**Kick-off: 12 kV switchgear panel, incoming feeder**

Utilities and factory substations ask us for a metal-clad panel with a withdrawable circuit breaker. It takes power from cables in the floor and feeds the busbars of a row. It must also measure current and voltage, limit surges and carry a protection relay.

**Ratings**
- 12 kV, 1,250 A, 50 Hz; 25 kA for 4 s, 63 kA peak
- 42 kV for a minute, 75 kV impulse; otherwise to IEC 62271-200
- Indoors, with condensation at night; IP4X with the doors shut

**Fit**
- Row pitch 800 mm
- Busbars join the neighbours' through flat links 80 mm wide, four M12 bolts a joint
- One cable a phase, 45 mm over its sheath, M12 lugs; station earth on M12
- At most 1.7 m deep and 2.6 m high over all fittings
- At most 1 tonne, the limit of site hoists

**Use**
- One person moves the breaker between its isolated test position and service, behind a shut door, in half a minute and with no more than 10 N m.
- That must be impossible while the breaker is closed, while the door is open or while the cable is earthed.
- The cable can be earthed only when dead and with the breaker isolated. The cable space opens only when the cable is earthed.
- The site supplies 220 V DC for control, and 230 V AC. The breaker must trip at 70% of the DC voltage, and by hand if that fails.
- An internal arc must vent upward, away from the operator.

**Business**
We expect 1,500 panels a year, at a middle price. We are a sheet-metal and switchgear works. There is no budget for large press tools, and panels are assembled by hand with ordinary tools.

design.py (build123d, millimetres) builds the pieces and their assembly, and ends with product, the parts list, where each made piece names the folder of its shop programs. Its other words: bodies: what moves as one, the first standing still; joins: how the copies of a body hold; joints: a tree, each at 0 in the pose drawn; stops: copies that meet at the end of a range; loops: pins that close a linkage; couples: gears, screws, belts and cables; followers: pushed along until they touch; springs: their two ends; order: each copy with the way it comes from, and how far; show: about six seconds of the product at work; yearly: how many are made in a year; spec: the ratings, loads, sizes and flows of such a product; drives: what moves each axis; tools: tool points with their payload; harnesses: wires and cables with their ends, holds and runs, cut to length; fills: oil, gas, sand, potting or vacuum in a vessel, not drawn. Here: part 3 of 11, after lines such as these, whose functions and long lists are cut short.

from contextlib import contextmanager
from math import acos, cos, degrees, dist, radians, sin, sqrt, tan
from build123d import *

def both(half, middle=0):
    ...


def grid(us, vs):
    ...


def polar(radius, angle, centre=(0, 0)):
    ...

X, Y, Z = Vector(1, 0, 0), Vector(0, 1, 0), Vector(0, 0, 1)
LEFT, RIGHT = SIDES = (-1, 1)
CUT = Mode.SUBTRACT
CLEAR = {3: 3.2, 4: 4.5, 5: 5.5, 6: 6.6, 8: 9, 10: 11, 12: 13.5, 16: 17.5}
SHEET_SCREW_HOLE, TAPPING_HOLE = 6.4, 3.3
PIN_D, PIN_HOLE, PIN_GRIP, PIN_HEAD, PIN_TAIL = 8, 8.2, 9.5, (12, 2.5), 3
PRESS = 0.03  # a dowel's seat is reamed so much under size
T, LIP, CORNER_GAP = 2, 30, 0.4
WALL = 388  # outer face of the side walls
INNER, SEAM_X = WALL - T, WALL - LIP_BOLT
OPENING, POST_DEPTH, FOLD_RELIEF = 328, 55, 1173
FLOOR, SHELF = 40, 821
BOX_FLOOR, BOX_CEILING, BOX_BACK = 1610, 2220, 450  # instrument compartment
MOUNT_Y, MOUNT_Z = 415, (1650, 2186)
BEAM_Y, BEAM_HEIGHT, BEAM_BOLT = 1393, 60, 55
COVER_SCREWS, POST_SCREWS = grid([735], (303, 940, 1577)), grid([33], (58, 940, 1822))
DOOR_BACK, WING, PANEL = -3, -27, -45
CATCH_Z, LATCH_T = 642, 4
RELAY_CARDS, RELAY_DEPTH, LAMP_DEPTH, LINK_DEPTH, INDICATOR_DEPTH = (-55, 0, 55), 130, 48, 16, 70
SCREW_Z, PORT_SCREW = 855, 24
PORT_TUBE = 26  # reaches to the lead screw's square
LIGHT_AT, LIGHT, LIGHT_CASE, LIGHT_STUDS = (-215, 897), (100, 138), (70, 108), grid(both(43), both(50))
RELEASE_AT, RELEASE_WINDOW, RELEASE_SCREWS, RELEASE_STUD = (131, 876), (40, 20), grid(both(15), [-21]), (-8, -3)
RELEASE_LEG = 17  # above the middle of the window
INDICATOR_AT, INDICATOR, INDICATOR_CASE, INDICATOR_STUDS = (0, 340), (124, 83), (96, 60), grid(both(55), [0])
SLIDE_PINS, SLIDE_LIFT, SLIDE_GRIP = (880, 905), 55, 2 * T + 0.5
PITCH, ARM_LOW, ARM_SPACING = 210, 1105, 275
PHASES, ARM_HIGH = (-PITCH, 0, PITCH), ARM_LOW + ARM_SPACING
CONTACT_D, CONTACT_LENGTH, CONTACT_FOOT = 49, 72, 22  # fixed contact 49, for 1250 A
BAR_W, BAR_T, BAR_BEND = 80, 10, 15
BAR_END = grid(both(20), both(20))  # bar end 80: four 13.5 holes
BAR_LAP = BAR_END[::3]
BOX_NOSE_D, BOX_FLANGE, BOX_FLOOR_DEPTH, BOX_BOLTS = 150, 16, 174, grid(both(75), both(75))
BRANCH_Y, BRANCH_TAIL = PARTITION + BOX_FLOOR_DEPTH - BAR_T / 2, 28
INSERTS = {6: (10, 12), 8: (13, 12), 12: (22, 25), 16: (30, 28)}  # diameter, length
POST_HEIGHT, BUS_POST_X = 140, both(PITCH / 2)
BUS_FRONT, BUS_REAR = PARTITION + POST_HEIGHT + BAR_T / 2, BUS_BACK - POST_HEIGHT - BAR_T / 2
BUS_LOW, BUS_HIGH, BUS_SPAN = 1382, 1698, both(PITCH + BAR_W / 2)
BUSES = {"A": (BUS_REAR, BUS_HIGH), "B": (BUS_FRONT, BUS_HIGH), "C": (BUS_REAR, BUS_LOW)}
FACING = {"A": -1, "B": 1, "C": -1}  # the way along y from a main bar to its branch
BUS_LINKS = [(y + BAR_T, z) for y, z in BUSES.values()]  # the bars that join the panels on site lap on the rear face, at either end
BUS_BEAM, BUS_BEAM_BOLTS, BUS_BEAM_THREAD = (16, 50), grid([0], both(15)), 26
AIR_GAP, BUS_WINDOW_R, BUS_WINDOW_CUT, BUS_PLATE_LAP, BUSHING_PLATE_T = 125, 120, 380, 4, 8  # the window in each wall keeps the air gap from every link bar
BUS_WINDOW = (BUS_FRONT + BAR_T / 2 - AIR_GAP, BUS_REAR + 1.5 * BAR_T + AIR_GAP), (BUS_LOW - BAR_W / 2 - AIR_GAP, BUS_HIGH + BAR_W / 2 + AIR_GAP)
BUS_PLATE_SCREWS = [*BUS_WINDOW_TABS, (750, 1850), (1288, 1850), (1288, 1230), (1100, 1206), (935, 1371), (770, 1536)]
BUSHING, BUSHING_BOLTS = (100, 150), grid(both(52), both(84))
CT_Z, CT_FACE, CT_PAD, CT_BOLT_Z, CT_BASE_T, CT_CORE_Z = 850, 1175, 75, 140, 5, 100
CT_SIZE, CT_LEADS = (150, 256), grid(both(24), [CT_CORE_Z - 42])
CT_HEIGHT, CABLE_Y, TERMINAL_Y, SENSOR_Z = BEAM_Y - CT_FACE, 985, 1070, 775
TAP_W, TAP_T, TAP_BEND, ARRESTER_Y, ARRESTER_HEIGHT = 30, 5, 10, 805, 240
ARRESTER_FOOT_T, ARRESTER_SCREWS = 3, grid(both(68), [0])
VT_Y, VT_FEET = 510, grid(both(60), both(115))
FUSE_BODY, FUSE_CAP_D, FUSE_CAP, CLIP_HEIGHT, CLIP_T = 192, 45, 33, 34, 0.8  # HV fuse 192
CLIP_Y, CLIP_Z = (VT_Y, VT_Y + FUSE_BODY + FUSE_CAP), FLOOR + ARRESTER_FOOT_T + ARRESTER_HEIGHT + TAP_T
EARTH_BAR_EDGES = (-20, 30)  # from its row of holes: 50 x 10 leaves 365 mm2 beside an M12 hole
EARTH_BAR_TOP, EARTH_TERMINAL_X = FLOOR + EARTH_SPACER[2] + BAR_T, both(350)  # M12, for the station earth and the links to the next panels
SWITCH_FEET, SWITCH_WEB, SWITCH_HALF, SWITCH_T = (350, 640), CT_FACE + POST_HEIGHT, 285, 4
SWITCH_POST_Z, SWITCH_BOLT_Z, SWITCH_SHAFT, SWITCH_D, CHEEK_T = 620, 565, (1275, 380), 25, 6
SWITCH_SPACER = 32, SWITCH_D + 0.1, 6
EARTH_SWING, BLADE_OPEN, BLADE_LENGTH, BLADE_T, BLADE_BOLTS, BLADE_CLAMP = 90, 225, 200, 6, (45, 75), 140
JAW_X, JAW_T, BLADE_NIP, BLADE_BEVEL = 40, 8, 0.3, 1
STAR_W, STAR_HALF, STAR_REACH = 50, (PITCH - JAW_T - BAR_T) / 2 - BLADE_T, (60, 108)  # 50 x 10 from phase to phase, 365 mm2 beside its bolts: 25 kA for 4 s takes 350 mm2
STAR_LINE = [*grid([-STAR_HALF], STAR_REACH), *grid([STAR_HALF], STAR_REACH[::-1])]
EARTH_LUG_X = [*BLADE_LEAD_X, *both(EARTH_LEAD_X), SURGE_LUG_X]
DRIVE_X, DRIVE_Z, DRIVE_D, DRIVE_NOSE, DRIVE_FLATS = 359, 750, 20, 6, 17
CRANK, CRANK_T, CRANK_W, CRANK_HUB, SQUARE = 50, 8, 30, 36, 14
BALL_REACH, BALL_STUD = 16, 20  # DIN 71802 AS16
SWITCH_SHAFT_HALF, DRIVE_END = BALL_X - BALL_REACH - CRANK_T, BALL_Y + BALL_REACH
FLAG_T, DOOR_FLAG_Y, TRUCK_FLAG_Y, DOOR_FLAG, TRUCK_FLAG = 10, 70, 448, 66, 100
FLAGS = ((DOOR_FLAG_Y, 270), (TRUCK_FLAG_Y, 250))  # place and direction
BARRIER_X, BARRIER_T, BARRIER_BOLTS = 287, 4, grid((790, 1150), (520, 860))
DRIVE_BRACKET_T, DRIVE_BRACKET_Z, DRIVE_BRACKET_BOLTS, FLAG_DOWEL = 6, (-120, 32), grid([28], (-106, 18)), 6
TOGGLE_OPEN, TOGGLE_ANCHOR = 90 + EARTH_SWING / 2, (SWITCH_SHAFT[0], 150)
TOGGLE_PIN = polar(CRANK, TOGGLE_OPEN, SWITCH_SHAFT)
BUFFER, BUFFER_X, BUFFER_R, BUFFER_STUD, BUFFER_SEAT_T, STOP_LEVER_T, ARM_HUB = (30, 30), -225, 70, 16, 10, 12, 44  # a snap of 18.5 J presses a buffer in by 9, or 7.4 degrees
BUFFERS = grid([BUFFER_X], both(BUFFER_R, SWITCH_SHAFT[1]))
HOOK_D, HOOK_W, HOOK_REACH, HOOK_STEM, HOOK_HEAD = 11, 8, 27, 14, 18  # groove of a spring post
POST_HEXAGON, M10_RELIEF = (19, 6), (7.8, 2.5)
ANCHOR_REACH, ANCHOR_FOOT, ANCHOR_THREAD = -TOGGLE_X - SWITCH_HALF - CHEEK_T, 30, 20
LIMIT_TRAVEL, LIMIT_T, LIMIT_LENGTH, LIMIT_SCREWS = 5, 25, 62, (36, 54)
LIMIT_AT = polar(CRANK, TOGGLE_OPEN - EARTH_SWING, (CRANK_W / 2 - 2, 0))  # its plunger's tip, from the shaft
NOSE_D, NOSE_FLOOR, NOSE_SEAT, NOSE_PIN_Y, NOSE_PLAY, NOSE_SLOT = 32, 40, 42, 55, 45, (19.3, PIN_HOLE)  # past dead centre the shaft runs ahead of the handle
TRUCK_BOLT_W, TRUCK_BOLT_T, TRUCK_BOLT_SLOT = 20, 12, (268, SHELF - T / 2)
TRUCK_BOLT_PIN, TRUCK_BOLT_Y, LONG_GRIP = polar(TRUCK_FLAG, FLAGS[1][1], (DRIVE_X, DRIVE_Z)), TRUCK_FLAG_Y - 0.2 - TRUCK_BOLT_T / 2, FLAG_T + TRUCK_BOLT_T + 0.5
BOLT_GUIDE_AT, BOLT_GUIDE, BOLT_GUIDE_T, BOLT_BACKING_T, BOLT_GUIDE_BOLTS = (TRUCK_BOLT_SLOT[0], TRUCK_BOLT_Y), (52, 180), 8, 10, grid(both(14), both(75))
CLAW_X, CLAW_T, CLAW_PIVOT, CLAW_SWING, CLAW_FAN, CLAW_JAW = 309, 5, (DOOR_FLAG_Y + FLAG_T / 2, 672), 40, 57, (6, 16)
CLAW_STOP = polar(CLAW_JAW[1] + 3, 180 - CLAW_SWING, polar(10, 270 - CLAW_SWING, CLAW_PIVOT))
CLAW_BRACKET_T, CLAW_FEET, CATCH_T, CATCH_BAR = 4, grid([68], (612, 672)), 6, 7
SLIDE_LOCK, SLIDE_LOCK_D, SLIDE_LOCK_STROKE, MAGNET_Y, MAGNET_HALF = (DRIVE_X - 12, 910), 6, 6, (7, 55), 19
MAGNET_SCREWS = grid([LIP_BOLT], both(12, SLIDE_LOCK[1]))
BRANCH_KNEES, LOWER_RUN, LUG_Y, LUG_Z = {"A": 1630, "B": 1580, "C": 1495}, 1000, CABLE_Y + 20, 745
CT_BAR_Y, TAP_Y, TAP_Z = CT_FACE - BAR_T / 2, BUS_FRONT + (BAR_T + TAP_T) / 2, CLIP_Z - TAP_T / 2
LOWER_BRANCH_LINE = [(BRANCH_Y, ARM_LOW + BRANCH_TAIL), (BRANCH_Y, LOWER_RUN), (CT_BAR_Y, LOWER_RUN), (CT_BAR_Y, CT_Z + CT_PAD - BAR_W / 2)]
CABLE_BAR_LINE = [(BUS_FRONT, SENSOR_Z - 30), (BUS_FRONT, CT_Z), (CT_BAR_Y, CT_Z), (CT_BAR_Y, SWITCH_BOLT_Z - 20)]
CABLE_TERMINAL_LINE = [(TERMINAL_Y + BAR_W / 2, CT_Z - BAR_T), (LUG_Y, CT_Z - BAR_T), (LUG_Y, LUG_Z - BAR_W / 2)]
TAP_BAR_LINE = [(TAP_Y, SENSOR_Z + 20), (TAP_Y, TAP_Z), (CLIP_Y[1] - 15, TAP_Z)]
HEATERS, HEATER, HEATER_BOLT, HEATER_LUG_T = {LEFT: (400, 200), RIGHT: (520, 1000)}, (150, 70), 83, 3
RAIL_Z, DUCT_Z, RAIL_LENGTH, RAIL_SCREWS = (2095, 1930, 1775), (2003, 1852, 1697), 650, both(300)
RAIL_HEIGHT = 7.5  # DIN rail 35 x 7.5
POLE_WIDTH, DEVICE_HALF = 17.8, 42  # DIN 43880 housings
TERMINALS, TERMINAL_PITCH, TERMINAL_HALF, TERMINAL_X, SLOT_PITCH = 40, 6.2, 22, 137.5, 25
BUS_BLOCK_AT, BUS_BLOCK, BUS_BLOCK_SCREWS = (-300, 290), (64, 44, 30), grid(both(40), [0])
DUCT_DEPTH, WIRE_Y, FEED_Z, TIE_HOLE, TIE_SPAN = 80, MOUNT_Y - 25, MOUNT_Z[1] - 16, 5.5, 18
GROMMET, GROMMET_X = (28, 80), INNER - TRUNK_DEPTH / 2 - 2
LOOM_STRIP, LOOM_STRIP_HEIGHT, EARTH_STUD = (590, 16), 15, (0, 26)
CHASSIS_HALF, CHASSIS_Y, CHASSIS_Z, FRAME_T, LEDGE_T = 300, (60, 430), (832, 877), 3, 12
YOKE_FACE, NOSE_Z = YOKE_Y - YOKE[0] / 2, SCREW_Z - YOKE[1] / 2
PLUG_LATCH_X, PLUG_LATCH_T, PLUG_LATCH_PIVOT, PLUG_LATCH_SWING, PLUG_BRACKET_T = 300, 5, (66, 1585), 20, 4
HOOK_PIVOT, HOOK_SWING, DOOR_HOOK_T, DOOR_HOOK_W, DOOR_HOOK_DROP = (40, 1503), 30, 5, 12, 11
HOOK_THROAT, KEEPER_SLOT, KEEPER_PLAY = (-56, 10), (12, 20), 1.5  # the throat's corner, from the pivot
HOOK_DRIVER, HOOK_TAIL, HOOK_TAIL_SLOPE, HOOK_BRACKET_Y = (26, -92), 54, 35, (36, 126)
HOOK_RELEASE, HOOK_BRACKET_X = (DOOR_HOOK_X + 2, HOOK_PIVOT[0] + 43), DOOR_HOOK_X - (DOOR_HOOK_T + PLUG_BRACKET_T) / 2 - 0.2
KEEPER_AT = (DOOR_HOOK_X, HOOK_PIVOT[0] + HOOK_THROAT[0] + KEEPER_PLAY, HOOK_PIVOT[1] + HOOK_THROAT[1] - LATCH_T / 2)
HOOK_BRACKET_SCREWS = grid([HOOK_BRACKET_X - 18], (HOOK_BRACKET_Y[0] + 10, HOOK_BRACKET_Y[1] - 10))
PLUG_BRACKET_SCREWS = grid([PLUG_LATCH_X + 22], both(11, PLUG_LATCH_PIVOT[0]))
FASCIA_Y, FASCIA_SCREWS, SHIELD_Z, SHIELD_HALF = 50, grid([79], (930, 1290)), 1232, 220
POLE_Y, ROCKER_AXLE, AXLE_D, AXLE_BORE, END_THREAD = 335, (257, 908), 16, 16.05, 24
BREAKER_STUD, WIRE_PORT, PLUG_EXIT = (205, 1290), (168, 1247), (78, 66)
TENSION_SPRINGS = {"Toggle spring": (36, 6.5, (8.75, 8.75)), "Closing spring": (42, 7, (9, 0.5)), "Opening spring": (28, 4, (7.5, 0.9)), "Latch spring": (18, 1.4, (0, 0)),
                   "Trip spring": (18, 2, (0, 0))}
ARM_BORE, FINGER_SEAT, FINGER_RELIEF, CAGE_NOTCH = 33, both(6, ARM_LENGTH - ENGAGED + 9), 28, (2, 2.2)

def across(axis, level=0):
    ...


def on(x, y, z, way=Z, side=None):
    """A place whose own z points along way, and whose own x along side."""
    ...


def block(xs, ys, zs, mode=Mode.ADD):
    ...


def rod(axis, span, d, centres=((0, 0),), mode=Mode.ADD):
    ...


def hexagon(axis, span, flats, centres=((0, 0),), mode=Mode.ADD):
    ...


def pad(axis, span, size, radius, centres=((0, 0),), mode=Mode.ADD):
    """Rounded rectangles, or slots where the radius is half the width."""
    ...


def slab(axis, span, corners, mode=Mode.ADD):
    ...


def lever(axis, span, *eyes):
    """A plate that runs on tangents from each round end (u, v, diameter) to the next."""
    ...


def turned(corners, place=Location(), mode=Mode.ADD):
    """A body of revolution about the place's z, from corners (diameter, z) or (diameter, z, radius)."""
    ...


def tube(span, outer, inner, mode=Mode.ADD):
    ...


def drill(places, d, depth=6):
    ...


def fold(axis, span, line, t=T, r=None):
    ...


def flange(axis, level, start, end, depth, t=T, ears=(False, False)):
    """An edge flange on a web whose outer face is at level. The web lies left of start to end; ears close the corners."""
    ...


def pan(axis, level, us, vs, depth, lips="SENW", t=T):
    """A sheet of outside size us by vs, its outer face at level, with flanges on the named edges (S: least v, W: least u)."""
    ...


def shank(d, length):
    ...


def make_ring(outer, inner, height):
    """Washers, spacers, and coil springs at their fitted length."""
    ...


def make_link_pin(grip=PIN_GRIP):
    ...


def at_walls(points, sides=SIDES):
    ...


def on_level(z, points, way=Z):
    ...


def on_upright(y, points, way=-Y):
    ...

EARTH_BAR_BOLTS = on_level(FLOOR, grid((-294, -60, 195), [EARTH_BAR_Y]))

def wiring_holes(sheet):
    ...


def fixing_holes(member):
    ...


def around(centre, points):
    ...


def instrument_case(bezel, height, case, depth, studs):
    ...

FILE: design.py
def port_core():
    """The bore, and the hollow behind the bezel."""
    with BuildPart() as core:
        turned([(34, 0), (57, 0), (56.6, 4.5, 1), (38, 4.5, 1), (34.2, 2.3, 1)])
        for x in both(PORT_SCREW):
            turned([(0, 0), (10.4, 0), (12.6, 3.6, 1), (16, 5), (0, 5)], Pos(x, 0, 0), CUT)
        turned([(0, -PORT_TUBE), (29.6, -PORT_TUBE), (29, 3), (0, 3)])
    return core.part


def make_racking_port():
    with BuildPart() as port:  # passes the crank's 28 socket
        turned([(0, -PORT_TUBE), (33.5, -PORT_TUBE), (34, 0), (62, 0), (61.8, 7, 3), (36, 7), (29, 3), (0, 3)])
        add(port_core(), mode=CUT)
        for x in both(PORT_SCREW):
            turned([(0, 0), (CLEAR[4], 0), (CLEAR[4], 3.5), (9.2, 3.5, 0.6), (9.4, 7), (0, 7)], Pos(x, 0, 0), CUT)
    return port.part


def make_light_case():
    with BuildPart() as case:
        instrument_case(LIGHT, 28, LIGHT_CASE, 25, LIGHT_STUDS)
        pad(Z, (27, 28), (88, 122), 2, mode=CUT)
    return case.part


def make_light_fascia():
    with BuildPart() as fascia:
        pad(Z, (27, 28.5), (88, 122), 2)
        pad(Z, (28.5, 30), (26, 10), 5, [(23, -17)])
    return fascia.part


def make_light_knob():
    with BuildPart() as knob:
        turned([(0, 0), (10, 0), (10, 3), (24, 3), (24, 8, 2), (0, 8)])
    return knob.part


def make_release_bracket():
    back, knee = -FRAME_T / 2, PANEL + T - YOKE_FACE
    with BuildPart() as bracket:
        fold(X, both(24), [(-30, back), (RELEASE_LEG, back), (RELEASE_LEG, knee), polar(20, -60, (RELEASE_LEG, knee))], FRAME_T)  # its ramp presses the racking pawl's tail down
        rod(Z, (-FRAME_T, 0), 5, RELEASE_SCREWS, CUT)
        rod(Z, (-FRAME_T, 0), 4, [RELEASE_STUD], CUT)
    return bracket.part


INDICATOR_LEDS = grid((-27.5, 0, 27.5), [17])


def make_indicator_case():
    with BuildPart() as case:
        instrument_case(INDICATOR, 8, INDICATOR_CASE, INDICATOR_DEPTH, INDICATOR_STUDS)
        pad(Z, (7, 8), (113, 72), 1, mode=CUT)
        pad(Z, (7, 11), (13, 11), 1, [(0, -16)])
    return case.part


def make_indicator_fascia():
    with BuildPart() as fascia:
        pad(Z, (7, 8.3), (113, 72), 1)
        pad(Z, (7, 9), (13, 11), 1, [(0, -16)], CUT)
        rod(Z, (7, 9), 10, INDICATOR_LEDS, CUT)
    return fascia.part


def make_indicator_lens():
    with BuildPart() as lens:
        turned([(0, 7), (10, 7), (10, 12, 3), (0, 12)])
    return lens.part


def make_port_slide():
    low, high = (z - DRIVE_Z for z in SLIDE_PINS)
    with BuildPart() as plate:  # covers the earthing shaft
        slab(Z, (0.1, T + 0.1), [(-19, -38, 2), (19, -38, 2), (19, high + 14, 2), (-19, high + 14, 2)])
        pad(Z, (0, 2 * T), (PIN_HOLE, high - low + SLIDE_LIFT + PIN_HOLE), PIN_HOLE / 2, [(0, (low + high - SLIDE_LIFT) / 2)], CUT)
        rod(Z, (0, 2 * T), SLIDE_LOCK_D + 1, around((-DRIVE_X, -DRIVE_Z), [SLIDE_LOCK]), CUT)
    return plate.part


def make_slide_pin():
    return make_link_pin(SLIDE_GRIP)


def make_rod_plug():
    with BuildPart() as plug:  # closes the guide of the push rod
        turned([(0, 0), (24, 0), (24, 12, 2), (0, 12)])
        shank(12, 20)
    return plug.part


# Main circuit


def insert_pockets(thread, places):
    with Locations(*places):
        Cylinder(INSERTS[thread][0] / 2, INSERTS[thread][1], align=(Align.CENTER, Align.CENTER, Align.MIN), mode=CUT)


def sheds(core, rim, levels, root):
    return [corner for z in levels for corner in ((core, z - root / 2), (rim, z - root / 4, root / 5), (rim, z + root / 4, root / 5), (core, z + root / 2))]


POST_INSERTS = [Location(), on(0, 0, POST_HEIGHT, -Z)]
CT_INSERTS = on_level(CT_BASE_T, grid([0], both(80)))
CT_SECONDARY = on_upright(-CT_SIZE[1] / 2, around((0, 4), CT_LEADS), Y)
CT_TERMINAL_BOLTS = [point for v in both(CT_PAD) for point in around((0, v), BAR_END)]


def make_contact_box():
    slot = (0, BOX_FLOOR_DEPTH - 6)
    with BuildPart() as box:
        turned([(0, -26), (BOX_NOSE_D - 2, -26, 4), (BOX_NOSE_D, 0), (BOX_NOSE_D, 30), *sheds(140, 160, (62, 82, 102, 122), 10), (138, 186, 8), (72, 202, 6), (68, 218, 6), (0, 218)])
        pad(Z, (0, BOX_FLANGE), (186, 186), 16)
        pad(Y, (0, 80), (104, 34), 10, [slot])
        turned([(0, -26), (130, -26), (114, BOX_FLOOR_DEPTH, 5), (0, BOX_FLOOR_DEPTH)], mode=CUT)
        pad(Y, (0, 80), (BAR_W + 4, 12), 1.5, [slot], CUT)
        rod(Z, (0, BOX_FLANGE), CLEAR[8], BOX_BOLTS, CUT)
        insert_pockets(16, [Pos(0, 0, BOX_FLOOR_DEPTH)])
    return box.part


def make_fixed_contact():
    with BuildPart() as contact:
        turned([(CLEAR[16], 0), (CONTACT_D, 0), (CONTACT_D, CONTACT_LENGTH, 6), (ARM_BORE, CONTACT_LENGTH, 1.5), (ARM_BORE, CONTACT_FOOT), (CLEAR[16], CONTACT_FOOT)])
    return contact.part


def bus_plate(span):
    (front, rear), (low, high) = ((near - BUS_PLATE_LAP, far + BUS_PLATE_LAP) for near, far in BUS_WINDOW)
    foot, cut = low - 24, BUS_WINDOW_CUT - 15
    slab(X, span, [(front, foot + cut, 10), (front + cut, foot, 10), (rear, foot, 10), (rear, high, 10), (front, high, 10)])
    rod(X, span, CLEAR[8], BUS_PLATE_SCREWS, CUT)


def make_bushing_plate():
    """Insulating, as the bushings end inside the end cover: on the neighbour's side the way to earth is through air, or across this plate."""
    span = (-INNER, BUSHING_PLATE_T - INNER)
    with BuildPart() as plate:
        bus_plate(span)
        pad(X, span, (BUSHING[0] + 2, BUSHING[1] + 2), BUSHING[0] / 2 + 1, BUS_LINKS, CUT)
        rod(X, span, 8, [point for bus in BUS_LINKS for point in around(bus, BUSHING_BOLTS)], CUT)
    return plate.part


def make_blanking_plate():
    """Closes the busbar compartment at the end of a row; it comes off for the links from a neighbour's bushings."""
    with BuildPart() as plate:
        bus_plate((WALL, WALL + T))
        pad(X, (WALL, WALL + T), (24, 12), 6, [(BUS_WINDOW[0][0] - BUS_PLATE_LAP, COVER_SCREWS[-1][1])], CUT)  # round a standoff of the end cover
    return plate.part


def make_busbar_beam():
    """From wall to wall behind two post insulators, for the 2.5 kN a metre of a short circuit."""
    with BuildPart() as beam:
        block(both(INNER), *(both(size / 2) for size in BUS_BEAM))
        rod(Y, both(BUS_BEAM[0] / 2), CLEAR[12], grid(BUS_POST_X, [0]), CUT)
        drill(at_walls(BUS_BEAM_BOLTS), 8, BUS_BEAM_THREAD)
    return beam.part


def make_busbar_bushing():
    with BuildPart() as bushing:
        pad(Z, (-BUSHING_PLATE_T - 10, 120), BUSHING, BUSHING[0] / 2)
        fillet(bushing.edges().group_by(Axis.Z)[-1], 8)
        pad(Z, (0, 16), (140, 205), 14)
        for z in (36, 60, 84):
            pad(Z, (z, z + 7), (BUSHING[0] + 24, BUSHING[1] + 24), BUSHING[0] / 2 + 12)
        pad(Z, (-BUSHING_PLATE_T - 10, 96), (68, 118), 34, mode=CUT)
        block(both(BAR_T / 2 + 0.3), both(BAR_W / 2 + 0.3), (96, 120), CUT)
        rod(Z, (0, 16), CLEAR[8], BUSHING_BOLTS, CUT)
    return bushing.part


def post_body():
    turned([(0, 0), (60, 0), *sheds(56, 80, range(28, 120, 21), 11), (52, POST_HEIGHT, 3), (0, POST_HEIGHT)])


def make_post_insulator():
    with BuildPart() as insulator:
        post_body()
        insert_pockets(12, POST_INSERTS)
    return insulator.part


def make_voltage_sensor():
    with BuildPart() as sensor:
        post_body()
        drill(POST_INSERTS, 12, 25)
    return sensor.part


def copper_bar(line, holes, more=()):
    with BuildPart() as bar:
        fold(X, both(BAR_W / 2), line, BAR_T, BAR_BEND)
        drill(holes, CLEAR[12])
        if more:
            drill(more, CLEAR[16])
    return bar.part


def bar_end(y, z, x=0, way=-Y):
    return on_upright(y, around((x, z), BAR_END), way)


def branch_line(phase):
    y, z, knee = BUSES[phase][0] + FACING[phase] * BAR_T, BUSES[phase][1], BRANCH_KNEES[phase]
    return [(BRANCH_Y, ARM_HIGH - BRANCH_TAIL), (BRANCH_Y, BRANCH_KNEES["C"]), (y, knee), (y, z + (BAR_W if z > knee else -BAR_W) / 2)]


def upper_branch(phase):
    line = branch_line(phase)
    return copper_bar(line, bar_end(line[-1][0], BUSES[phase][1]), [on(0, BRANCH_Y, ARM_HIGH, Y)])


def make_branch_a():
    return upper_branch("A")


def make_branch_b():
    return upper_branch("B")


def make_branch_c():
    return upper_branch("C")


def main_bar(x):
    with BuildPart() as bar:
        block(BUS_SPAN, both(BAR_T / 2), both(BAR_W / 2))
        drill([hole for joint in sorted({x, *both(PITCH)}) for hole in bar_end(0, 0, joint)] + on_upright(0, grid(BUS_POST_X, [0])), CLEAR[12])
    return bar.part


def make_main_bar_a():
    return main_bar(PHASES[0])


def make_main_bar_b():
    return main_bar(PHASES[1])


def make_main_bar_c():
    return main_bar(PHASES[2])


def make_lower_branch():
    return copper_bar(LOWER_BRANCH_LINE, bar_end(CT_BAR_Y, CT_Z + CT_PAD), [on(0, BRANCH_Y, ARM_LOW, Y)])


def make_cable_bar():
    holes = bar_end(CT_BAR_Y, CT_Z - CT_PAD) + on_upright(CT_BAR_Y, grid([0], (SWITCH_POST_Z, SWITCH_BOLT_Z)))
    return copper_bar(CABLE_BAR_LINE, holes + on_level(CT_Z, around((0, TERMINAL_Y), BAR_LAP)) + [on(0, BUS_FRONT, SENSOR_Z, Y)])


def make_cable_terminal():
    return copper_bar(CABLE_TERMINAL_LINE, bar_end(LUG_Y, LUG_Z) + on_level(CT_Z - BAR_T, around((0, TERMINAL_Y), BAR_LAP)))


def make_tap_bar():
    y, z = TAP_BAR_LINE[1]
    with BuildPart() as bar:
        fold(X, both(TAP_W / 2), TAP_BAR_LINE, TAP_T, TAP_BEND)
        drill([on(0, y, SENSOR_Z, Y)], CLEAR[12])
        drill([Pos(0, ARRESTER_Y, z)], CLEAR[10])
        drill([Pos(0, CLIP_Y[1], z)], CLEAR[6])
    return bar.part


def ct_forging():
    """One turn of round copper between two pads, which keep stock for facing."""
    pads = CT_HEIGHT - 13
    with BuildPart() as forging:
        with BuildLine(Plane.YZ) as turn:
            FilletPolyline((-CT_PAD, pads), (-CT_PAD, CT_CORE_Z), (CT_PAD, CT_CORE_Z), (CT_PAD, pads), radius=30)
        with BuildSketch(across(Z, pads)):
            with Locations((0, -CT_PAD)):
                Circle(16)
        sweep(path=turn.line)
        with BuildSketch(Plane.YZ):
            with Locations(*grid(both(CT_PAD), [pads])):
                RectangleRounded(72, 33, 3)
        extrude(amount=34, both=True, taper=3)
        for y in both(CT_PAD):
            turned([(0, pads - 24), (30, pads - 24), (50, pads - 14), (0, pads - 14)], Pos(0, y, 0))
    return forging.part


def ct_ring(build, mode=Mode.ADD):
    """The core's section, grown all round by build."""
    inner, outer, half = 76 - 2 * build, 116 + 2 * build, 35 + build
    turned([(inner, -half), (outer, -half), (outer, half), (inner, half)], on(0, 0, CT_CORE_Z, Y), mode)


def make_ct_primary():
    with BuildPart() as primary:
        add(ct_forging())
        split(bisect_by=across(Z, CT_HEIGHT), keep=Keep.BOTTOM)
        rod(Z, (CT_HEIGHT - 23.5, CT_HEIGHT), 12, CT_TERMINAL_BOLTS, CUT)
    return primary.part


def make_ct_core():
    with BuildPart() as core:
        ct_ring(0)
    return core.part


def make_ct_winding():
    with BuildPart() as winding:  # 250 turns, for 1250 / 5 A
        ct_ring(5)
        rod(Y, (INSERTS[6][1] - CT_SIZE[1] / 2, -38), 3, CT_LEADS)
        ct_ring(0, CUT)
        rod(Y, (-40, -35), 16, [polar(48, -75, (0, CT_CORE_Z))], CUT)  # between its start and its end
    return winding.part


def make_ct_body():
    with BuildPart() as body:
        pad(Z, (CT_BASE_T, CT_HEIGHT - 2), CT_SIZE, 16)
        fillet(body.edges().group_by(Axis.Z)[-1], 10)
        add(ct_forging(), mode=CUT)
        add(make_ct_winding(), mode=CUT)
        ct_ring(0, CUT)
        insert_pockets(6, CT_SECONDARY)
        insert_pockets(8, CT_INSERTS)
    return body.part


def make_ct_base():
    with BuildPart() as base:
        pad(Z, (0, CT_BASE_T), (CT_SIZE[0], 2 * CT_BOLT_Z + 30), 6)
        drill(CT_INSERTS + on_level(0, grid(both(BEAM_BOLT), both(CT_BOLT_Z))), CLEAR[8])
    return base.part


def make_voltage_transformer():
    top = CLIP_Z - FLOOR
    with BuildPart() as transformer:
        slab(X, both(78), [(-100, 4), (100, 4), (100, 150, 20), (60, 195, 20), (-60, 195, 20), (-100, 150, 20)])
        fillet([edge for face in transformer.faces().filter_by(Axis.X) for edge in face.edges() if edge.center().Z > 5], 10)
        pad(Z, (0, 4), (160, 260), 8)
        turned([(0, 195), (56, 195), *sheds(54, 76, (210, 228), 9), (46, top, 3), (0, top)])
        pad(Y, (-130, -100), (80, 40), 4, [(0, 35)])
        rod(Z, (0, 4), CLEAR[8], VT_FEET, CUT)
        rod(Z, (top - 18, top), 6, mode=CUT)
    return transformer.part


def make_arrester():
    with BuildPart() as arrester:
        turned([(0, 0), (56, 0), *sheds(54, 100, range(45, 220, 32), 12), (44, ARRESTER_HEIGHT, 4), (0, ARRESTER_HEIGHT)])
        drill([Location(), Pos(0, 0, ARRESTER_HEIGHT)], 10, 20)
    return arrester.part


def make_arrester_foot():
    with BuildPart() as foot:
        pad(Z, (0, ARRESTER_FOOT_T), (164, 60), 5)
        rod(Z, (0, ARRESTER_FOOT_T), CLEAR[10], mode=CUT)
        rod(Z, (0, ARRESTER_FOOT_T), CLEAR[8], ARRESTER_SCREWS, CUT)
    return foot.part


def make_fuse():
    body, end = FUSE_BODY / 2, FUSE_BODY / 2 + FUSE_CAP
    with BuildPart() as fuse:
        turned([(0, -end), (FUSE_CAP_D, -end, 2), (FUSE_CAP_D, -body), (52, -body), (52, body), (FUSE_CAP_D, body), (FUSE_CAP_D, end, 2), (0, end)])
    return fuse.part


def make_fuse_clip():
    span, centre = both(FUSE_CAP / 2 - 0.5), [(0, CLIP_HEIGHT)]
    with BuildPart() as clip:
        rod(Y, span, FUSE_CAP_D + 2 * CLIP_T, centre)
        block(both(12), span, (0, 20))
        rod(Y, span, FUSE_CAP_D, centre, CUT)
        block(both(12 - CLIP_T), span, (CLIP_T, 20), CUT)
        block(both(30), span, (CLIP_HEIGHT + 17, CLIP_HEIGHT + 30), CUT)
        rod(Z, (0, CLIP_T), CLEAR[6], mode=CUT)
    return clip.part


def make_earth_bar():
    with BuildPart() as bar:
        block(both(370), EARTH_BAR_EDGES, (0, BAR_T))
        drill([Pos(place.position.X, 0, 0) for place in EARTH_BAR_BOLTS], CLEAR[8], BAR_T)
        rod(Z, (0, BAR_T), CLEAR[12], grid(EARTH_TERMINAL_X, [0]), CUT)
        rod(Z, (0, BAR_T), 8, grid(EARTH_LUG_X, [0]), CUT)
    return bar.part


# Earthing switch and its drive

SWITCH_BOLTS = grid(both(PITCH + BEAM_BOLT), SWITCH_FEET)

def make_switch_frame():
    leg, foot, web = 246, BEAM_Y - SWITCH_T / 2, SWITCH_WEB + SWITCH_T / 2
    low, ear = SWITCH_FEET[0] - 25, BUFFERS[0][1] - 20
    with BuildPart() as frame:
        fold(Z, (ear, SWITCH_FEET[1] + 25), [(-SWITCH_HALF, foot), (-leg, foot), (-leg, web), (leg, web), (leg, foot), (SWITCH_HALF, foot)], SWITCH_T)
        block((BUFFER_X + 18, SWITCH_HALF), (SWITCH_WEB, BEAM_Y), (ear, low), CUT)
        drill(on_upright(foot, SWITCH_BOLTS) + on_upright(web, BUFFERS), CLEAR[8])
        drill(on_upright(web, grid(PHASES, [SWITCH_POST_Z])), CLEAR[12])
        wiring_holes("Switch frame")
    return frame.part


def switch_cheek(*front):
    back = BEAM_Y - SWITCH_SHAFT[0]
    slab(X, both(CHEEK_T / 2), [*front, (back, -55), (back, 55)])
    rod(X, both(CHEEK_T / 2), SWITCH_D + 4 - PRESS, mode=CUT)


def make_switch_cheek():
    with BuildPart() as cheek:
        switch_cheek((-30, 30, 16), (-30, -30, 16))  # the ball stud and its nut swing round it
    return cheek.part


def make_toggle_cheek():
    plate, anchor = both(CHEEK_T / 2), TOGGLE_ANCHOR[1] - SWITCH_SHAFT[1]
    with BuildPart() as cheek:  # its leg takes the toggle spring's pull
        switch_cheek((-58, 32, 10), (-58, -28, 10), (-40, anchor - 22, 15), (45, anchor - 22, 15))
        rod(X, plate, CLEAR[8], [(0, anchor)], CUT)
        rod(X, plate, CLEAR[5], around(LIMIT_AT, grid(LIMIT_SCREWS, [0])), CUT)
    return cheek.part


def make_limit_switch():
    with BuildPart() as switch:  # origin under the tip of its plunger
        pad(Z, (0, LIMIT_T), (LIMIT_LENGTH - 12, 30), 3, [(LIMIT_LENGTH / 2 + 6, 0)])
        rod(X, (12, 22 + LIMIT_TRAVEL), 7.1, [(0, LIMIT_T / 2)], CUT)
        rod(Z, (0, 10), 5, grid(LIMIT_SCREWS, [0]), CUT)
    return switch.part


def limit_holes(places):
    drill([place * Pos(x, 0, 0) for place in places for x in LIMIT_SCREWS], CLEAR[5])


def make_limit_plunger():
    with BuildPart() as plunger:
        turned([(0, 0), (7, 0, 2), (7, 22), (0, 22)], on(0, 0, LIMIT_T / 2, X))
    return plunger.part


def make_flanged_bush(bore, length):
    with BuildPart() as bush:
        turned([(bore + 0.06, 2), (bore + 10, 2), (bore + 10, 0), (bore + 4, 0), (bore + 4, -length), (bore + 0.06, -length)])
    return bush.part


def square_end(axis, shoulder, way):
    """A square for a crank, with a tapped hole for the bolt that keeps it on."""
    tip = shoulder + way * (CRANK_T - 0.2)
    slab(axis, (shoulder, tip), [polar(SQUARE / sqrt(2), 45 + 90 * k) for k in range(4)])
    rod(axis, (tip - way * END_THREAD, tip), 8, mode=CUT)


def make_switch_shaft():
    with BuildPart() as shaft:
        rod(X, both(SWITCH_SHAFT_HALF), SWITCH_D - 0.04)
        for side in SIDES:
            square_end(X, side * SWITCH_SHAFT_HALF, side)
    return shaft.part


def make_switch_spacer():
    return make_ring(*SWITCH_SPACER)


def make_blade_arm():
    with BuildPart() as arm:
        lever(Z, both(JAW_T / 2), (0, 0, ARM_HUB), (BLADE_BOLTS[1], 0, 32))
        Hole(SWITCH_D / 2)
        drill([Pos(BLADE_BOLTS[0], 0)], CLEAR[8])
        drill([Pos(BLADE_BOLTS[1], 0)], CLEAR[12])
    return arm.part


def make_earthing_blade(bevelled=True):
    with BuildPart() as blade:
        lever(Z, both(BLADE_T / 2), (BLADE_BOLTS[0], 0, 32), (BLADE_LENGTH, 0, 32))
        if bevelled:
            chamfer(blade.faces().sort_by(Axis.Z)[-1].edges(), BLADE_BEVEL)  # leads it onto the contact
        lever(Z, both(BLADE_T / 2), (BLADE_BOLTS[0], 0, 44), (BLADE_CLAMP, 0, 44))  # a pair keeps 366 mm2 beside its holes
        drill(on_level(0, grid((BLADE_BOLTS[0], BLADE_CLAMP), [0])), CLEAR[8])
        drill([Pos(BLADE_BOLTS[1], 0)], CLEAR[12])
    return blade.part


def make_star_link():
    """Two of them short the three blades; the six leads to the earth bar then work in parallel, 420 mm2."""
    with BuildPart() as link:
        fold(X, both(STAR_W / 2), STAR_LINE, BAR_T, BAR_BEND)
        rod(Y, both(PITCH / 2), CLEAR[12], [(0, BLADE_BOLTS[1])], CUT)
    return link.part


def make_stop_lever():
    face, tip = SWITCH_WEB - BUFFER[1] - SWITCH_SHAFT[0], -BUFFER_R - 10
    with BuildPart() as stop_lever:  # one arm lands on a buffer at each end of the swing
        slab(Z, both(STOP_LEVER_T / 2), [(face, face), (tip, face, 4), (tip, -8, 8), (-20, -20, 6), (-8, tip, 8), (face, tip, 4)])
        rod(Z, both(STOP_LEVER_T / 2), ARM_HUB)
        Hole(SWITCH_D / 2)
    return stop_lever.part


def make_stop_buffer():
    d, height = BUFFER
    with BuildPart() as buffer:
        turned([(0, 0), (d, 0), (d, height, 2), (0, height)])
        shank(8, BUFFER_STUD)
    return buffer.part


def make_buffer_seat():
    with BuildPart() as seat:  # welded behind the frame's web, beside its leg
        pad(Z, (0, BUFFER_SEAT_T), (BUFFER[0] - 2, 2 * BUFFER_R + BUFFER[0]), 4)
        rod(Z, (0, BUFFER_SEAT_T), 8, grid([0], both(BUFFER_R)), CUT)
    return seat.part


def make_earthing_contact():
    foot, low = CT_FACE - BAR_T - JAW_T / 2, SWITCH_BOLT_Z - 20
    with BuildPart() as contact:
        fold(Z, (low, SWITCH_POST_Z + 20), [(-25, foot), (JAW_X, foot), (JAW_X, foot - 64)], JAW_T, 12)
        slab(X, both(JAW_T / 2, JAW_X), [(foot - 64, low), (foot - 64, low - 50, 10), (foot - 18, low - 50, 10), (foot - 18, low)])
        drill(on_upright(foot, grid([0], (SWITCH_POST_Z, SWITCH_BOLT_Z))), CLEAR[12])
    return contact.part


def crank_plate(radius):
    with BuildPart() as crank:
        lever(Z, (0, CRANK_T), (0, 0, CRANK_W), (radius, 0, CRANK_W))
        rod(Z, (0, CRANK_T), CRANK_HUB)
        slab(Z, (0, CRANK_T), [polar((SQUARE + 0.1) / sqrt(2), 45 + 90 * k) for k in range(4)], CUT)
        rod(Z, (0, CRANK_T), 10, [(radius, 0)], CUT)
    return crank.part


def make_earthing_crank():
    return crank_plate(CRANK)


def hook_seat(start, reach):
    """The corners of a stem with a groove and a head for a spring's hook."""
    near, far = both(HOOK_W / 2, reach)
    return [(HOOK_STEM, start), (HOOK_STEM, near), (HOOK_D, near), (HOOK_D, far), (HOOK_HEAD, far), (HOOK_HEAD, far + 2.5), (HOOK_HEAD - 1, far + 3), (0, far + 3)]


def m10_stud(length):
    """The corners of a turned M10 end with its relief, from the tip to the shoulder at z = 0."""
    neck, width = M10_RELIEF
    return [(0, -length), (8, -length), (10, 1 - length), (10, -width), (neck, -width), (neck, 0)]


def make_spring_post():
    flats, height = POST_HEXAGON
    with BuildPart() as spring_post:
        turned([*m10_stud(CRANK_T), *hook_seat(0, HOOK_REACH)])
        hexagon(Z, (0, height), flats)
    return spring_post.part


def make_spring_anchor():
    with BuildPart() as anchor:
        turned([(0, 0), (24, 0), (24, ANCHOR_FOOT - 4), (HOOK_HEAD + 1, ANCHOR_FOOT), *hook_seat(ANCHOR_FOOT, ANCHOR_REACH)])
        rod(Z, (0, ANCHOR_THREAD), 8, mode=CUT)
    return anchor.part


def tension_spring(piece, start, end):
    d, wire, reaches = TENSION_SPRINGS[piece]
    length, eye = dist(start, end) + sum(reaches), (d - wire) / 2
    with BuildPart() as spring:
        with BuildLine(Plane.XZ):
            Line((eye, length - 2 * eye), (eye, length - eye))
            ThreePointArc((eye, length - eye), (0, length), (-eye, length - eye))
        with BuildSketch(Plane((eye, 0, length - 2 * eye))):
            Circle(wire / 2)
        sweep()
        split(bisect_by=Plane.XY.offset(length), keep=Keep.BOTTOM)  # the hooks end at the fitted length
        add(spring.part.rotate(Axis((0, 0, length / 2), Y), 180))
        tube((2 * eye, length - 2 * eye), d, d - 2 * wire)
    return spring.part


def make_toggle_spring():
    return tension_spring("Toggle spring", TOGGLE_PIN, TOGGLE_ANCHOR)


def make_drive_shaft():
    with BuildPart() as shaft:  # its own x lies along its crank
        rod(Y, (NOSE_SEAT, DRIVE_END), DRIVE_D - 0.04)
        drill([on(0, NOSE_PIN_Y, 0, -Y) * Rot(0, 0, FLAGS[0][1] - BLADE_OPEN) * Rot(90, 0, 0)], PIN_D - PRESS, DRIVE_D)
        square_end(Y, DRIVE_END, 1)
        for y, angle in FLAGS:
            drill([on(0, y + FLAG_T / 2, 0, -Y) * Rot(0, 0, angle - BLADE_OPEN) * Rot(90, 0, 0)], FLAG_DOWEL - PRESS, DRIVE_D)
    return shaft.part


def drive_nose_blank():
    end = DOOR_FLAG_Y - 1
    with BuildPart() as blank:
        turned([(0, DRIVE_NOSE), (DRIVE_D, DRIVE_NOSE), (DRIVE_D, LIP), (NOSE_D, LIP), (NOSE_D, end), (DRIVE_D, end), (DRIVE_D, NOSE_FLOOR), (0, NOSE_FLOOR)])
    return blank.part


def make_drive_nose():
    with BuildPart() as nose:
        add(drive_nose_blank())
        rod(Z, (DRIVE_NOSE, LIP), NOSE_D, mode=CUT)
        hexagon(Z, (DRIVE_NOSE, LIP), DRIVE_FLATS)
        pad(X, both(NOSE_D / 2), NOSE_SLOT, PIN_HOLE, [(0, NOSE_PIN_Y)], CUT)
    return nose.part


def make_drive_bracket():
    t, (low, high) = DRIVE_BRACKET_T, DRIVE_BRACKET_Z
    foot = INNER - DRIVE_X - t / 2
    with BuildPart() as bracket:  # its long foot spreads the rod's thrust over the wall
        fold(Z, (low, high), [(-18, t / 2), (foot, t / 2), (foot, 48)], t)
        block((-18, foot + t), (0, 2 * t + 1), (low, -high), CUT)
        rod(Y, (0, t), DRIVE_D + 4 - PRESS, mode=CUT)
        rod(X, both(t / 2, foot), 6, DRIVE_BRACKET_BOLTS, CUT)
    return bracket.part


def flag_bore():
    Hole(DRIVE_D / 2)
    rod(Y, both(DOOR_FLAG), FLAG_DOWEL, mode=CUT)


def make_door_flag():
    """A sector that stands behind the door claw until the blades are home. Its straight edge clears the wall through the buffer's stroke."""
    edge = CRANK_HUB / 2
    with BuildPart() as flag:
        slab(Z, both(FLAG_T / 2), [(0, 0), polar(2 * DOOR_FLAG, -65), (2 * DOOR_FLAG, edge), (0, edge)])
        rod(Z, both(FLAG_T / 2), 2 * DOOR_FLAG, mode=Mode.INTERSECT)
        rod(Z, both(FLAG_T / 2), CRANK_HUB)
        flag_bore()
    return flag.part


def make_truck_flag():
    with BuildPart() as flag:
        lever(Z, both(FLAG_T / 2), (0, 0, CRANK_HUB), (TRUCK_FLAG, 0, 26))
        rod(Z, both(FLAG_T / 2), PIN_HOLE, [(TRUCK_FLAG, 0)], CUT)
        flag_bore()
    return flag.part


def make_truck_bolt():
    """It rises through the shelf behind the truck from the drive's first degree on. A truck that has left the test position stands 2 mm over it."""
    with BuildPart() as bolt:
        lever(Z, both(TRUCK_BOLT_T / 2), (-3, 0, TRUCK_BOLT_W), (dist(TRUCK_BOLT_PIN, TRUCK_BOLT_SLOT), 0, TRUCK_BOLT_W))
        Hole(PIN_HOLE / 2)
    return bolt.part


def bolt_guide(t, hole):
    """One above the shelf and one under it take the racking screw's thrust and its moment off the bolt's pin: 5.8 kN at 25 N m."""
    with BuildPart() as guide:
        pad(Z, (0, t), BOLT_GUIDE, 6)
        pad(Z, (0, t), (TRUCK_BOLT_W + 12, TRUCK_BOLT_T + 0.5), 1, mode=CUT)
        rod(Z, (0, t), hole, BOLT_GUIDE_BOLTS, CUT)
    return guide.part


def make_bolt_guide():
    return bolt_guide(BOLT_GUIDE_T, 8)


def make_guide_backing():
    return bolt_guide(BOLT_BACKING_T, CLEAR[8])


def make_long_pin():
    return make_link_pin(LONG_GRIP)


def make_door_claw():
    """Its jaws hold the door's catch. The opening door turns its fan under the door flag, where its weight keeps it: the earth stays on until the door is shut."""
    plate, (inner, outer), face = both(CLAW_T / 2), CLAW_JAW, -FLAG_T / 2 - 1
    with BuildPart() as claw:
        slab(X, plate, [(face, 0), (face, 2 * CLAW_FAN), polar(2 * CLAW_FAN, 100 + CLAW_SWING)])
        rod(X, plate, 2 * CLAW_FAN, mode=Mode.INTERSECT)
        slab(X, plate, [(-outer, 0), (-outer, -30, 3), (-inner, -37), (-inner, -16, 3), (inner, -16, 3), (inner, -42, 2), (outer - 2, -42, 4), (outer - 2, 0)])
        lever(X, plate, (0, 0, 2 * outer), (*polar(55, CLAW_SWING / 2), 36))
        rod(X, plate, PIN_HOLE, mode=CUT)
    return claw.part


def make_claw_bracket():
    t, (y, z) = CLAW_BRACKET_T, CLAW_PIVOT
    ear, foot, web, low = CLAW_X + CLAW_T / 2 + 0.2 + t / 2, INNER - t / 2, y + 17, CLAW_FEET[0][1] - 12
    with BuildPart() as bracket:
        fold(Z, (low, z + 12), [(ear, y - 30), (ear, web), (foot, web), (foot, y - 20)], t)
        slab(Y, (0, web + t), [(ear - t, low), (ear + 35, low), (ear + 10, CATCH_Z + 8), (ear - t, CATCH_Z + 8)], CUT)
        for x, d, points in ((ear, PIN_HOLE, [CLAW_PIVOT]), (ear, 6 - PRESS, [CLAW_STOP]), (foot, 6, CLAW_FEET)):
            rod(X, both(t / 2, x), d, points, CUT)
    return bracket.part


def make_lock_magnet():
    """Fed by the live-line indicator only while all three phases are dead; without current its bolt holds the port slide shut."""
    x, z = SLIDE_LOCK
    with BuildPart() as magnet:
        block((OPENING + T, 2 * x - OPENING - T), MAGNET_Y, both(MAGNET_HALF, z))
        rod(Y, (MAGNET_Y[0], 30 + SLIDE_LOCK_STROKE), SLIDE_LOCK_D + 0.1, [SLIDE_LOCK], CUT)
        rod(X, (OPENING + T, OPENING + T + 8), 5, MAGNET_SCREWS, CUT)
    return magnet.part


def make_magnet_bolt():
    with BuildPart() as bolt:
        rod(Y, (T - SLIDE_LOCK_STROKE, 30), SLIDE_LOCK_D, [SLIDE_LOCK])
    return bolt.part


def make_ball_stud():
    with BuildPart() as stud:  # DIN 71802, ball 16
        hexagon(Z, (0, 3), 13)
        rod(Z, (3, BALL_REACH), 8)
        with Locations((0, 0, BALL_REACH)):
            Sphere(8)
        shank(10, BALL_STUD)
    return stud.part


def make_ball_socket():
    with BuildPart() as socket:
        turned([(0, 11), (24, 11, 6), (24, -6), (0, -6)])
        rod(X, (9, 35), 16, [(0, 0)])
        rod(X, (18, 35), 10, mode=CUT)
        Sphere(8.05, mode=CUT)
    return socket.part


def make_phase_barrier():
    with BuildPart() as barrier:
        pad(X, (0, BARRIER_T), (570, 440), 10, [(1015, 690)])
        rod(X, (0, BARRIER_T), CLEAR[8], BARRIER_BOLTS, CUT)
    return barrier.part


PILLAR = INNER - BARRIER_X - BARRIER_T


def make_barrier_pillar():
    with BuildPart() as pillar:
        hexagon(Z, (0, PILLAR), 19)
        drill([Location(), Pos(0, 0, PILLAR)], 8, 18)
    return pillar.part


# Control gear


def make_heater():
    with BuildPart() as heater:
        block(*(both(size / 2) for size in HEATER), (0, 12))
        with Locations((0, 0, 20)), GridLocations(12, 0, 13, 1):
            Box(3, HEATER[1], 16)
        block(both(HEATER_BOLT + 7), both(HEATER[1] / 2), (0, HEATER_LUG_T))
        rod(Z, (0, HEATER_LUG_T), CLEAR[4], grid(both(HEATER_BOLT), [0]), CUT)
    return heater.part


def make_mounting_plate():
    with BuildPart() as plate:
        pan(Y, MOUNT_Y, both(INNER), MOUNT_Z, LIP, "EW")
        fixing_holes("Mounting plate")
        drill(on_upright(MOUNT_Y, grid(RAIL_SCREWS, RAIL_Z + DUCT_Z)), TAPPING_HOLE)
    return plate.part


def make_din_rail():
    with BuildPart() as rail:
        fold(X, both(RAIL_LENGTH / 2), [(-17.5, RAIL_HEIGHT - 0.5), (-13, RAIL_HEIGHT - 0.5), (-13, 0.5), (13, 0.5), (13, RAIL_HEIGHT - 0.5), (17.5, RAIL_HEIGHT - 0.5)], 1, 0.8)
        pad(Z, (0, 1), (15, 5.3), 2.65, grid(range(RAIL_SCREWS[0], RAIL_SCREWS[-1] + 1, 25), [0]), CUT)
    return rail.part


def rail_device(width, steps):
    """A housing on a DIN foot; steps: its half height and depth from the rail's face, from the back to the nose."""
    face = RAIL_HEIGHT
    half = [(17.65, face), (17.65, face - 1.2), (16, face - 1.2), (16, face - 3.5), (steps[0][0], face - 3.5)]
    for k, (height, depth) in enumerate(steps):
        half += [(height, face + steps[k - 1][1])] * (k > 0) + [(height, face + depth)]
    slab(X, both(width / 2), half + [(-v, w) for v, w in half[::-1]])


def make_miniature_breaker(poles):
    with BuildPart() as breaker:
        rail_device(poles * POLE_WIDTH, [(DEVICE_HALF, 44), (22.5, 66)])
        pad(Z, (RAIL_HEIGHT + 66, RAIL_HEIGHT + 74), (poles * POLE_WIDTH - 6, 8), 2, [(0, 6)])
    return breaker.part


def make_auxiliary_relay():
    with BuildPart() as relay:
        rail_device(27, [(DEVICE_HALF, 24), (14, 62)])
    return relay.part


def make_heater_controller():
    with BuildPart() as controller:
        rail_device(4 * POLE_WIDTH, [(DEVICE_HALF, 44), (22.5, 60)])
    return controller.part


def terminal_x(number):
    return (number - (TERMINALS + 1) / 2) * TERMINAL_PITCH


def make_terminal_strip():
    with BuildPart() as strip:
        rail_device(TERMINALS * TERMINAL_PITCH, [(TERMINAL_HALF, 24), (13, 39)])
        rod(Z, (RAIL_HEIGHT + 33, RAIL_HEIGHT + 39), 4.2, grid([terminal_x(k + 1) for k in range(TERMINALS)], both(8)), CUT)
    return strip.part


def make_bus_block():
    width, depth, height = BUS_BLOCK
    with BuildPart() as bus_block:
        pad(Z, (0, 3), (width + 30, depth), 4)
        block(both(width / 2), both(depth / 2), (0, height))
        rod(Z, (height - 8, height), 9, grid([(k - 1.5) * width / 4 for k in range(4)], both(depth / 4)), CUT)
        rod(Z, (0, 3), CLEAR[4], BUS_BLOCK_SCREWS, CUT)
    return bus_block.part


def make_grommet(skin):
    """skin: a membrane, pierced on site for the control cables."""
    with BuildPart() as grommet:
        for span, more, mode in (((0, 2.5), 8, Mode.ADD), ((-T, 0), 0, Mode.ADD), ((-T - 2.5, -T), 8, Mode.ADD), ((skin - T - 2.5, 2.5), -4, CUT)):
            pad(Z, span, [size + more for size in GROMMET], GROMMET[0], mode=mode)
    return grommet.part


def make_loom_strip():
    (length, width), top = LOOM_STRIP, LOOM_STRIP_HEIGHT
    half = [(length / 2, T / 2), (length / 2 - 25, T / 2), (length / 2 - 25, top - T / 2)]
    with BuildPart() as strip:  # a door's wires are tied to it; its ear takes the door's earth stud
        fold(Y, both(width / 2), [(-x, z) for x, z in half] + half[::-1])
        pad(Z, (top - T, top), (20, EARTH_STUD[1] + 16), 6, [(0, EARTH_STUD[1] / 2 + 2)])
        rod(Z, (top - T, top), 5, [EARTH_STUD], CUT)
    return strip.part


def make_wire_duct():
    with BuildPart() as duct:
        block(both(RAIL_LENGTH / 2), both(20), (0, DUCT_DEPTH))
        block(both(RAIL_LENGTH / 2), both(18.5), (T, DUCT_DEPTH), CUT)
        with Locations((0, 0, DUCT_DEPTH / 2 + 7)), GridLocations(SLOT_PITCH, 0, 25, 1):
            Box(12, 40, DUCT_DEPTH - 14, mode=CUT)
        rod(Z, (0, T), CLEAR[4], grid(RAIL_SCREWS, [0]), CUT)
    return duct.part


def make_wire_duct_lid():
    with BuildPart() as lid:
        block(both(RAIL_LENGTH / 2), both(21.5), (DUCT_DEPTH - 6, DUCT_DEPTH + 1.5))
        block(both(RAIL_LENGTH / 2), both(20), (DUCT_DEPTH - 6, DUCT_DEPTH), CUT)
    return lid.part


def make_control_socket():
    with BuildPart() as socket:
        pad(Z, (0, 12), (132, 56), 5)
        pad(Z, (12, 34), (104, 46), 5)
        rod(Z, (0, 10), 5, grid(both(57), [0]), CUT)
    return socket.part


def make_control_plug():
    with BuildPart() as plug:
        pad(Z, (24, 95), (112, 54), 9)
        fillet(plug.edges().group_by(Axis.Z)[-1], 6)
        rod(X, (-PLUG_EXIT[0], -56), 36, [(0, PLUG_EXIT[1])])
        pad(Z, (24, 34), (104, 46), 5, mode=CUT)
    return plug.part


def make_plug_bracket():
    t, (y, z) = PLUG_BRACKET_T, PLUG_LATCH_PIVOT
    web, foot = PLUG_LATCH_X + 0.2 + t / 2, BOX_FLOOR - T - t / 2
    with BuildPart() as bracket:
        fold(Y, both(20, y), [(web, z - 12), (web, foot), (web + 29, foot)], t)
        rod(X, both(t, web), PIN_HOLE, [PLUG_LATCH_PIVOT], CUT)
        rod(Z, both(t, foot), 5, PLUG_BRACKET_SCREWS, CUT)
    return bracket.part


def make_plug_latch():
    plate, sole, ledge = (-PLUG_LATCH_T, 0), SHIELD_Z + SHIELD_HALF - PLUG_LATCH_PIVOT[1], -85
    heel = Vector(-18, BOX_FLOOR - T - PLUG_LATCH_PIVOT[1] - 6).rotate(Axis.Z, PLUG_LATCH_SWING)  # rests against the underside of the instrument floor
    with BuildPart() as latch:  # the advancing truck's shield runs under its sole, swings its finger under the control plug, and lets the door hook drop
        slab(X, plate, [(-10, 0), (18, ledge - 18, 10), (70, ledge - 18, 10), (100, sole, 15), (245, sole, 5), (245, sole + 14, 5), (110, sole + 20, 10), (82, ledge - 3, 3),
                        (76, ledge - 3), (76, ledge), (52, ledge), (52, ledge - 3), (35, ledge - 3, 5), (10, 0)])
        lever(X, plate, (0, 0, 24), (heel.X, heel.Y, 12))
        flange(X, 0, (76, ledge), (52, ledge), -78, PLUG_LATCH_T)
        rod(X, plate, 6 - PRESS, [HOOK_DRIVER], CUT)
        rod(X, plate, PIN_HOLE, mode=CUT)
    return latch.part


def make_hook_bracket():
    t, web, (y, z), (front, rear) = PLUG_BRACKET_T, HOOK_BRACKET_X, HOOK_PIVOT, HOOK_BRACKET_Y
    foot = BOX_FLOOR - T - t / 2
    with BuildPart() as bracket:
        fold(Y, HOOK_BRACKET_Y, [(web, foot - 24), (web, foot), (web - 26, foot)], t)
        slab(X, both(t / 2, web), [(front, foot - 24), (y - 12, z - 12, 10), (y + 10, z - 12, 10), (rear, foot - 24)])
        rod(X, both(t, web), PIN_HOLE, [HOOK_PIVOT], CUT)
        rod(Z, both(t, foot), 5, HOOK_BRACKET_SCREWS, CUT)
    return bracket.part


def make_door_hook():
    """In the test position a pin of the plug latch holds its tail down; else it lies on the keeper, which pulls 8 above its pivot and so draws it in.
    Should the truck jam away from the test position, take out the screw in the instrument floor and press its tail down with a rod to free the door."""
    plate, (throat, arm) = both(DOOR_HOOK_T / 2), HOOK_THROAT
    nose, tip, top = throat - DOOR_HOOK_W, arm - DOOR_HOOK_DROP, arm + 14
    pin = (Vector(HOOK_DRIVER).rotate(Axis.Z, -PLUG_LATCH_SWING) + Vector(PLUG_LATCH_PIVOT) - Vector(HOOK_PIVOT)).rotate(Axis.Z, HOOK_SWING)
    root, knee = (polar(along, -HOOK_TAIL_SLOPE, polar(-3, 90 - HOOK_TAIL_SLOPE, (pin.X, pin.Y))) for along in (-9, 21))
    with BuildPart() as hook:
        slab(X, plate, [(nose, top, 8), (nose, tip, 4), (throat, tip, 1), (throat, arm, 1), (throat + 20, arm, 6), (-8, -11, 10), (8, -11, 10), (knee[0] - 3, knee[1] - 7, 8),
                        (HOOK_TAIL, knee[1] - 7, 3), (HOOK_TAIL, knee[1], 2), (*knee, 3), (*root, 3), (4, top, 14)])
        rod(X, plate, PIN_HOLE, mode=CUT)
    return hook.part


def make_door_keeper():
    foot, plate = PANEL + T - KEEPER_AT[1], both(LATCH_T / 2)
    with BuildPart() as keeper:  # keeps the middle door shut until the truck is back in the test position; origin at the rear end of its slot
        slab(Z, plate, [(-55, foot), (2, foot), (12, foot + 8, 3), (12, 10, 6), (-14, 10, 6), (-55, foot + 6)])
        pad(Z, plate, KEEPER_SLOT, 2, [(0, -KEEPER_SLOT[1] / 2)], CUT)
    return keeper.part
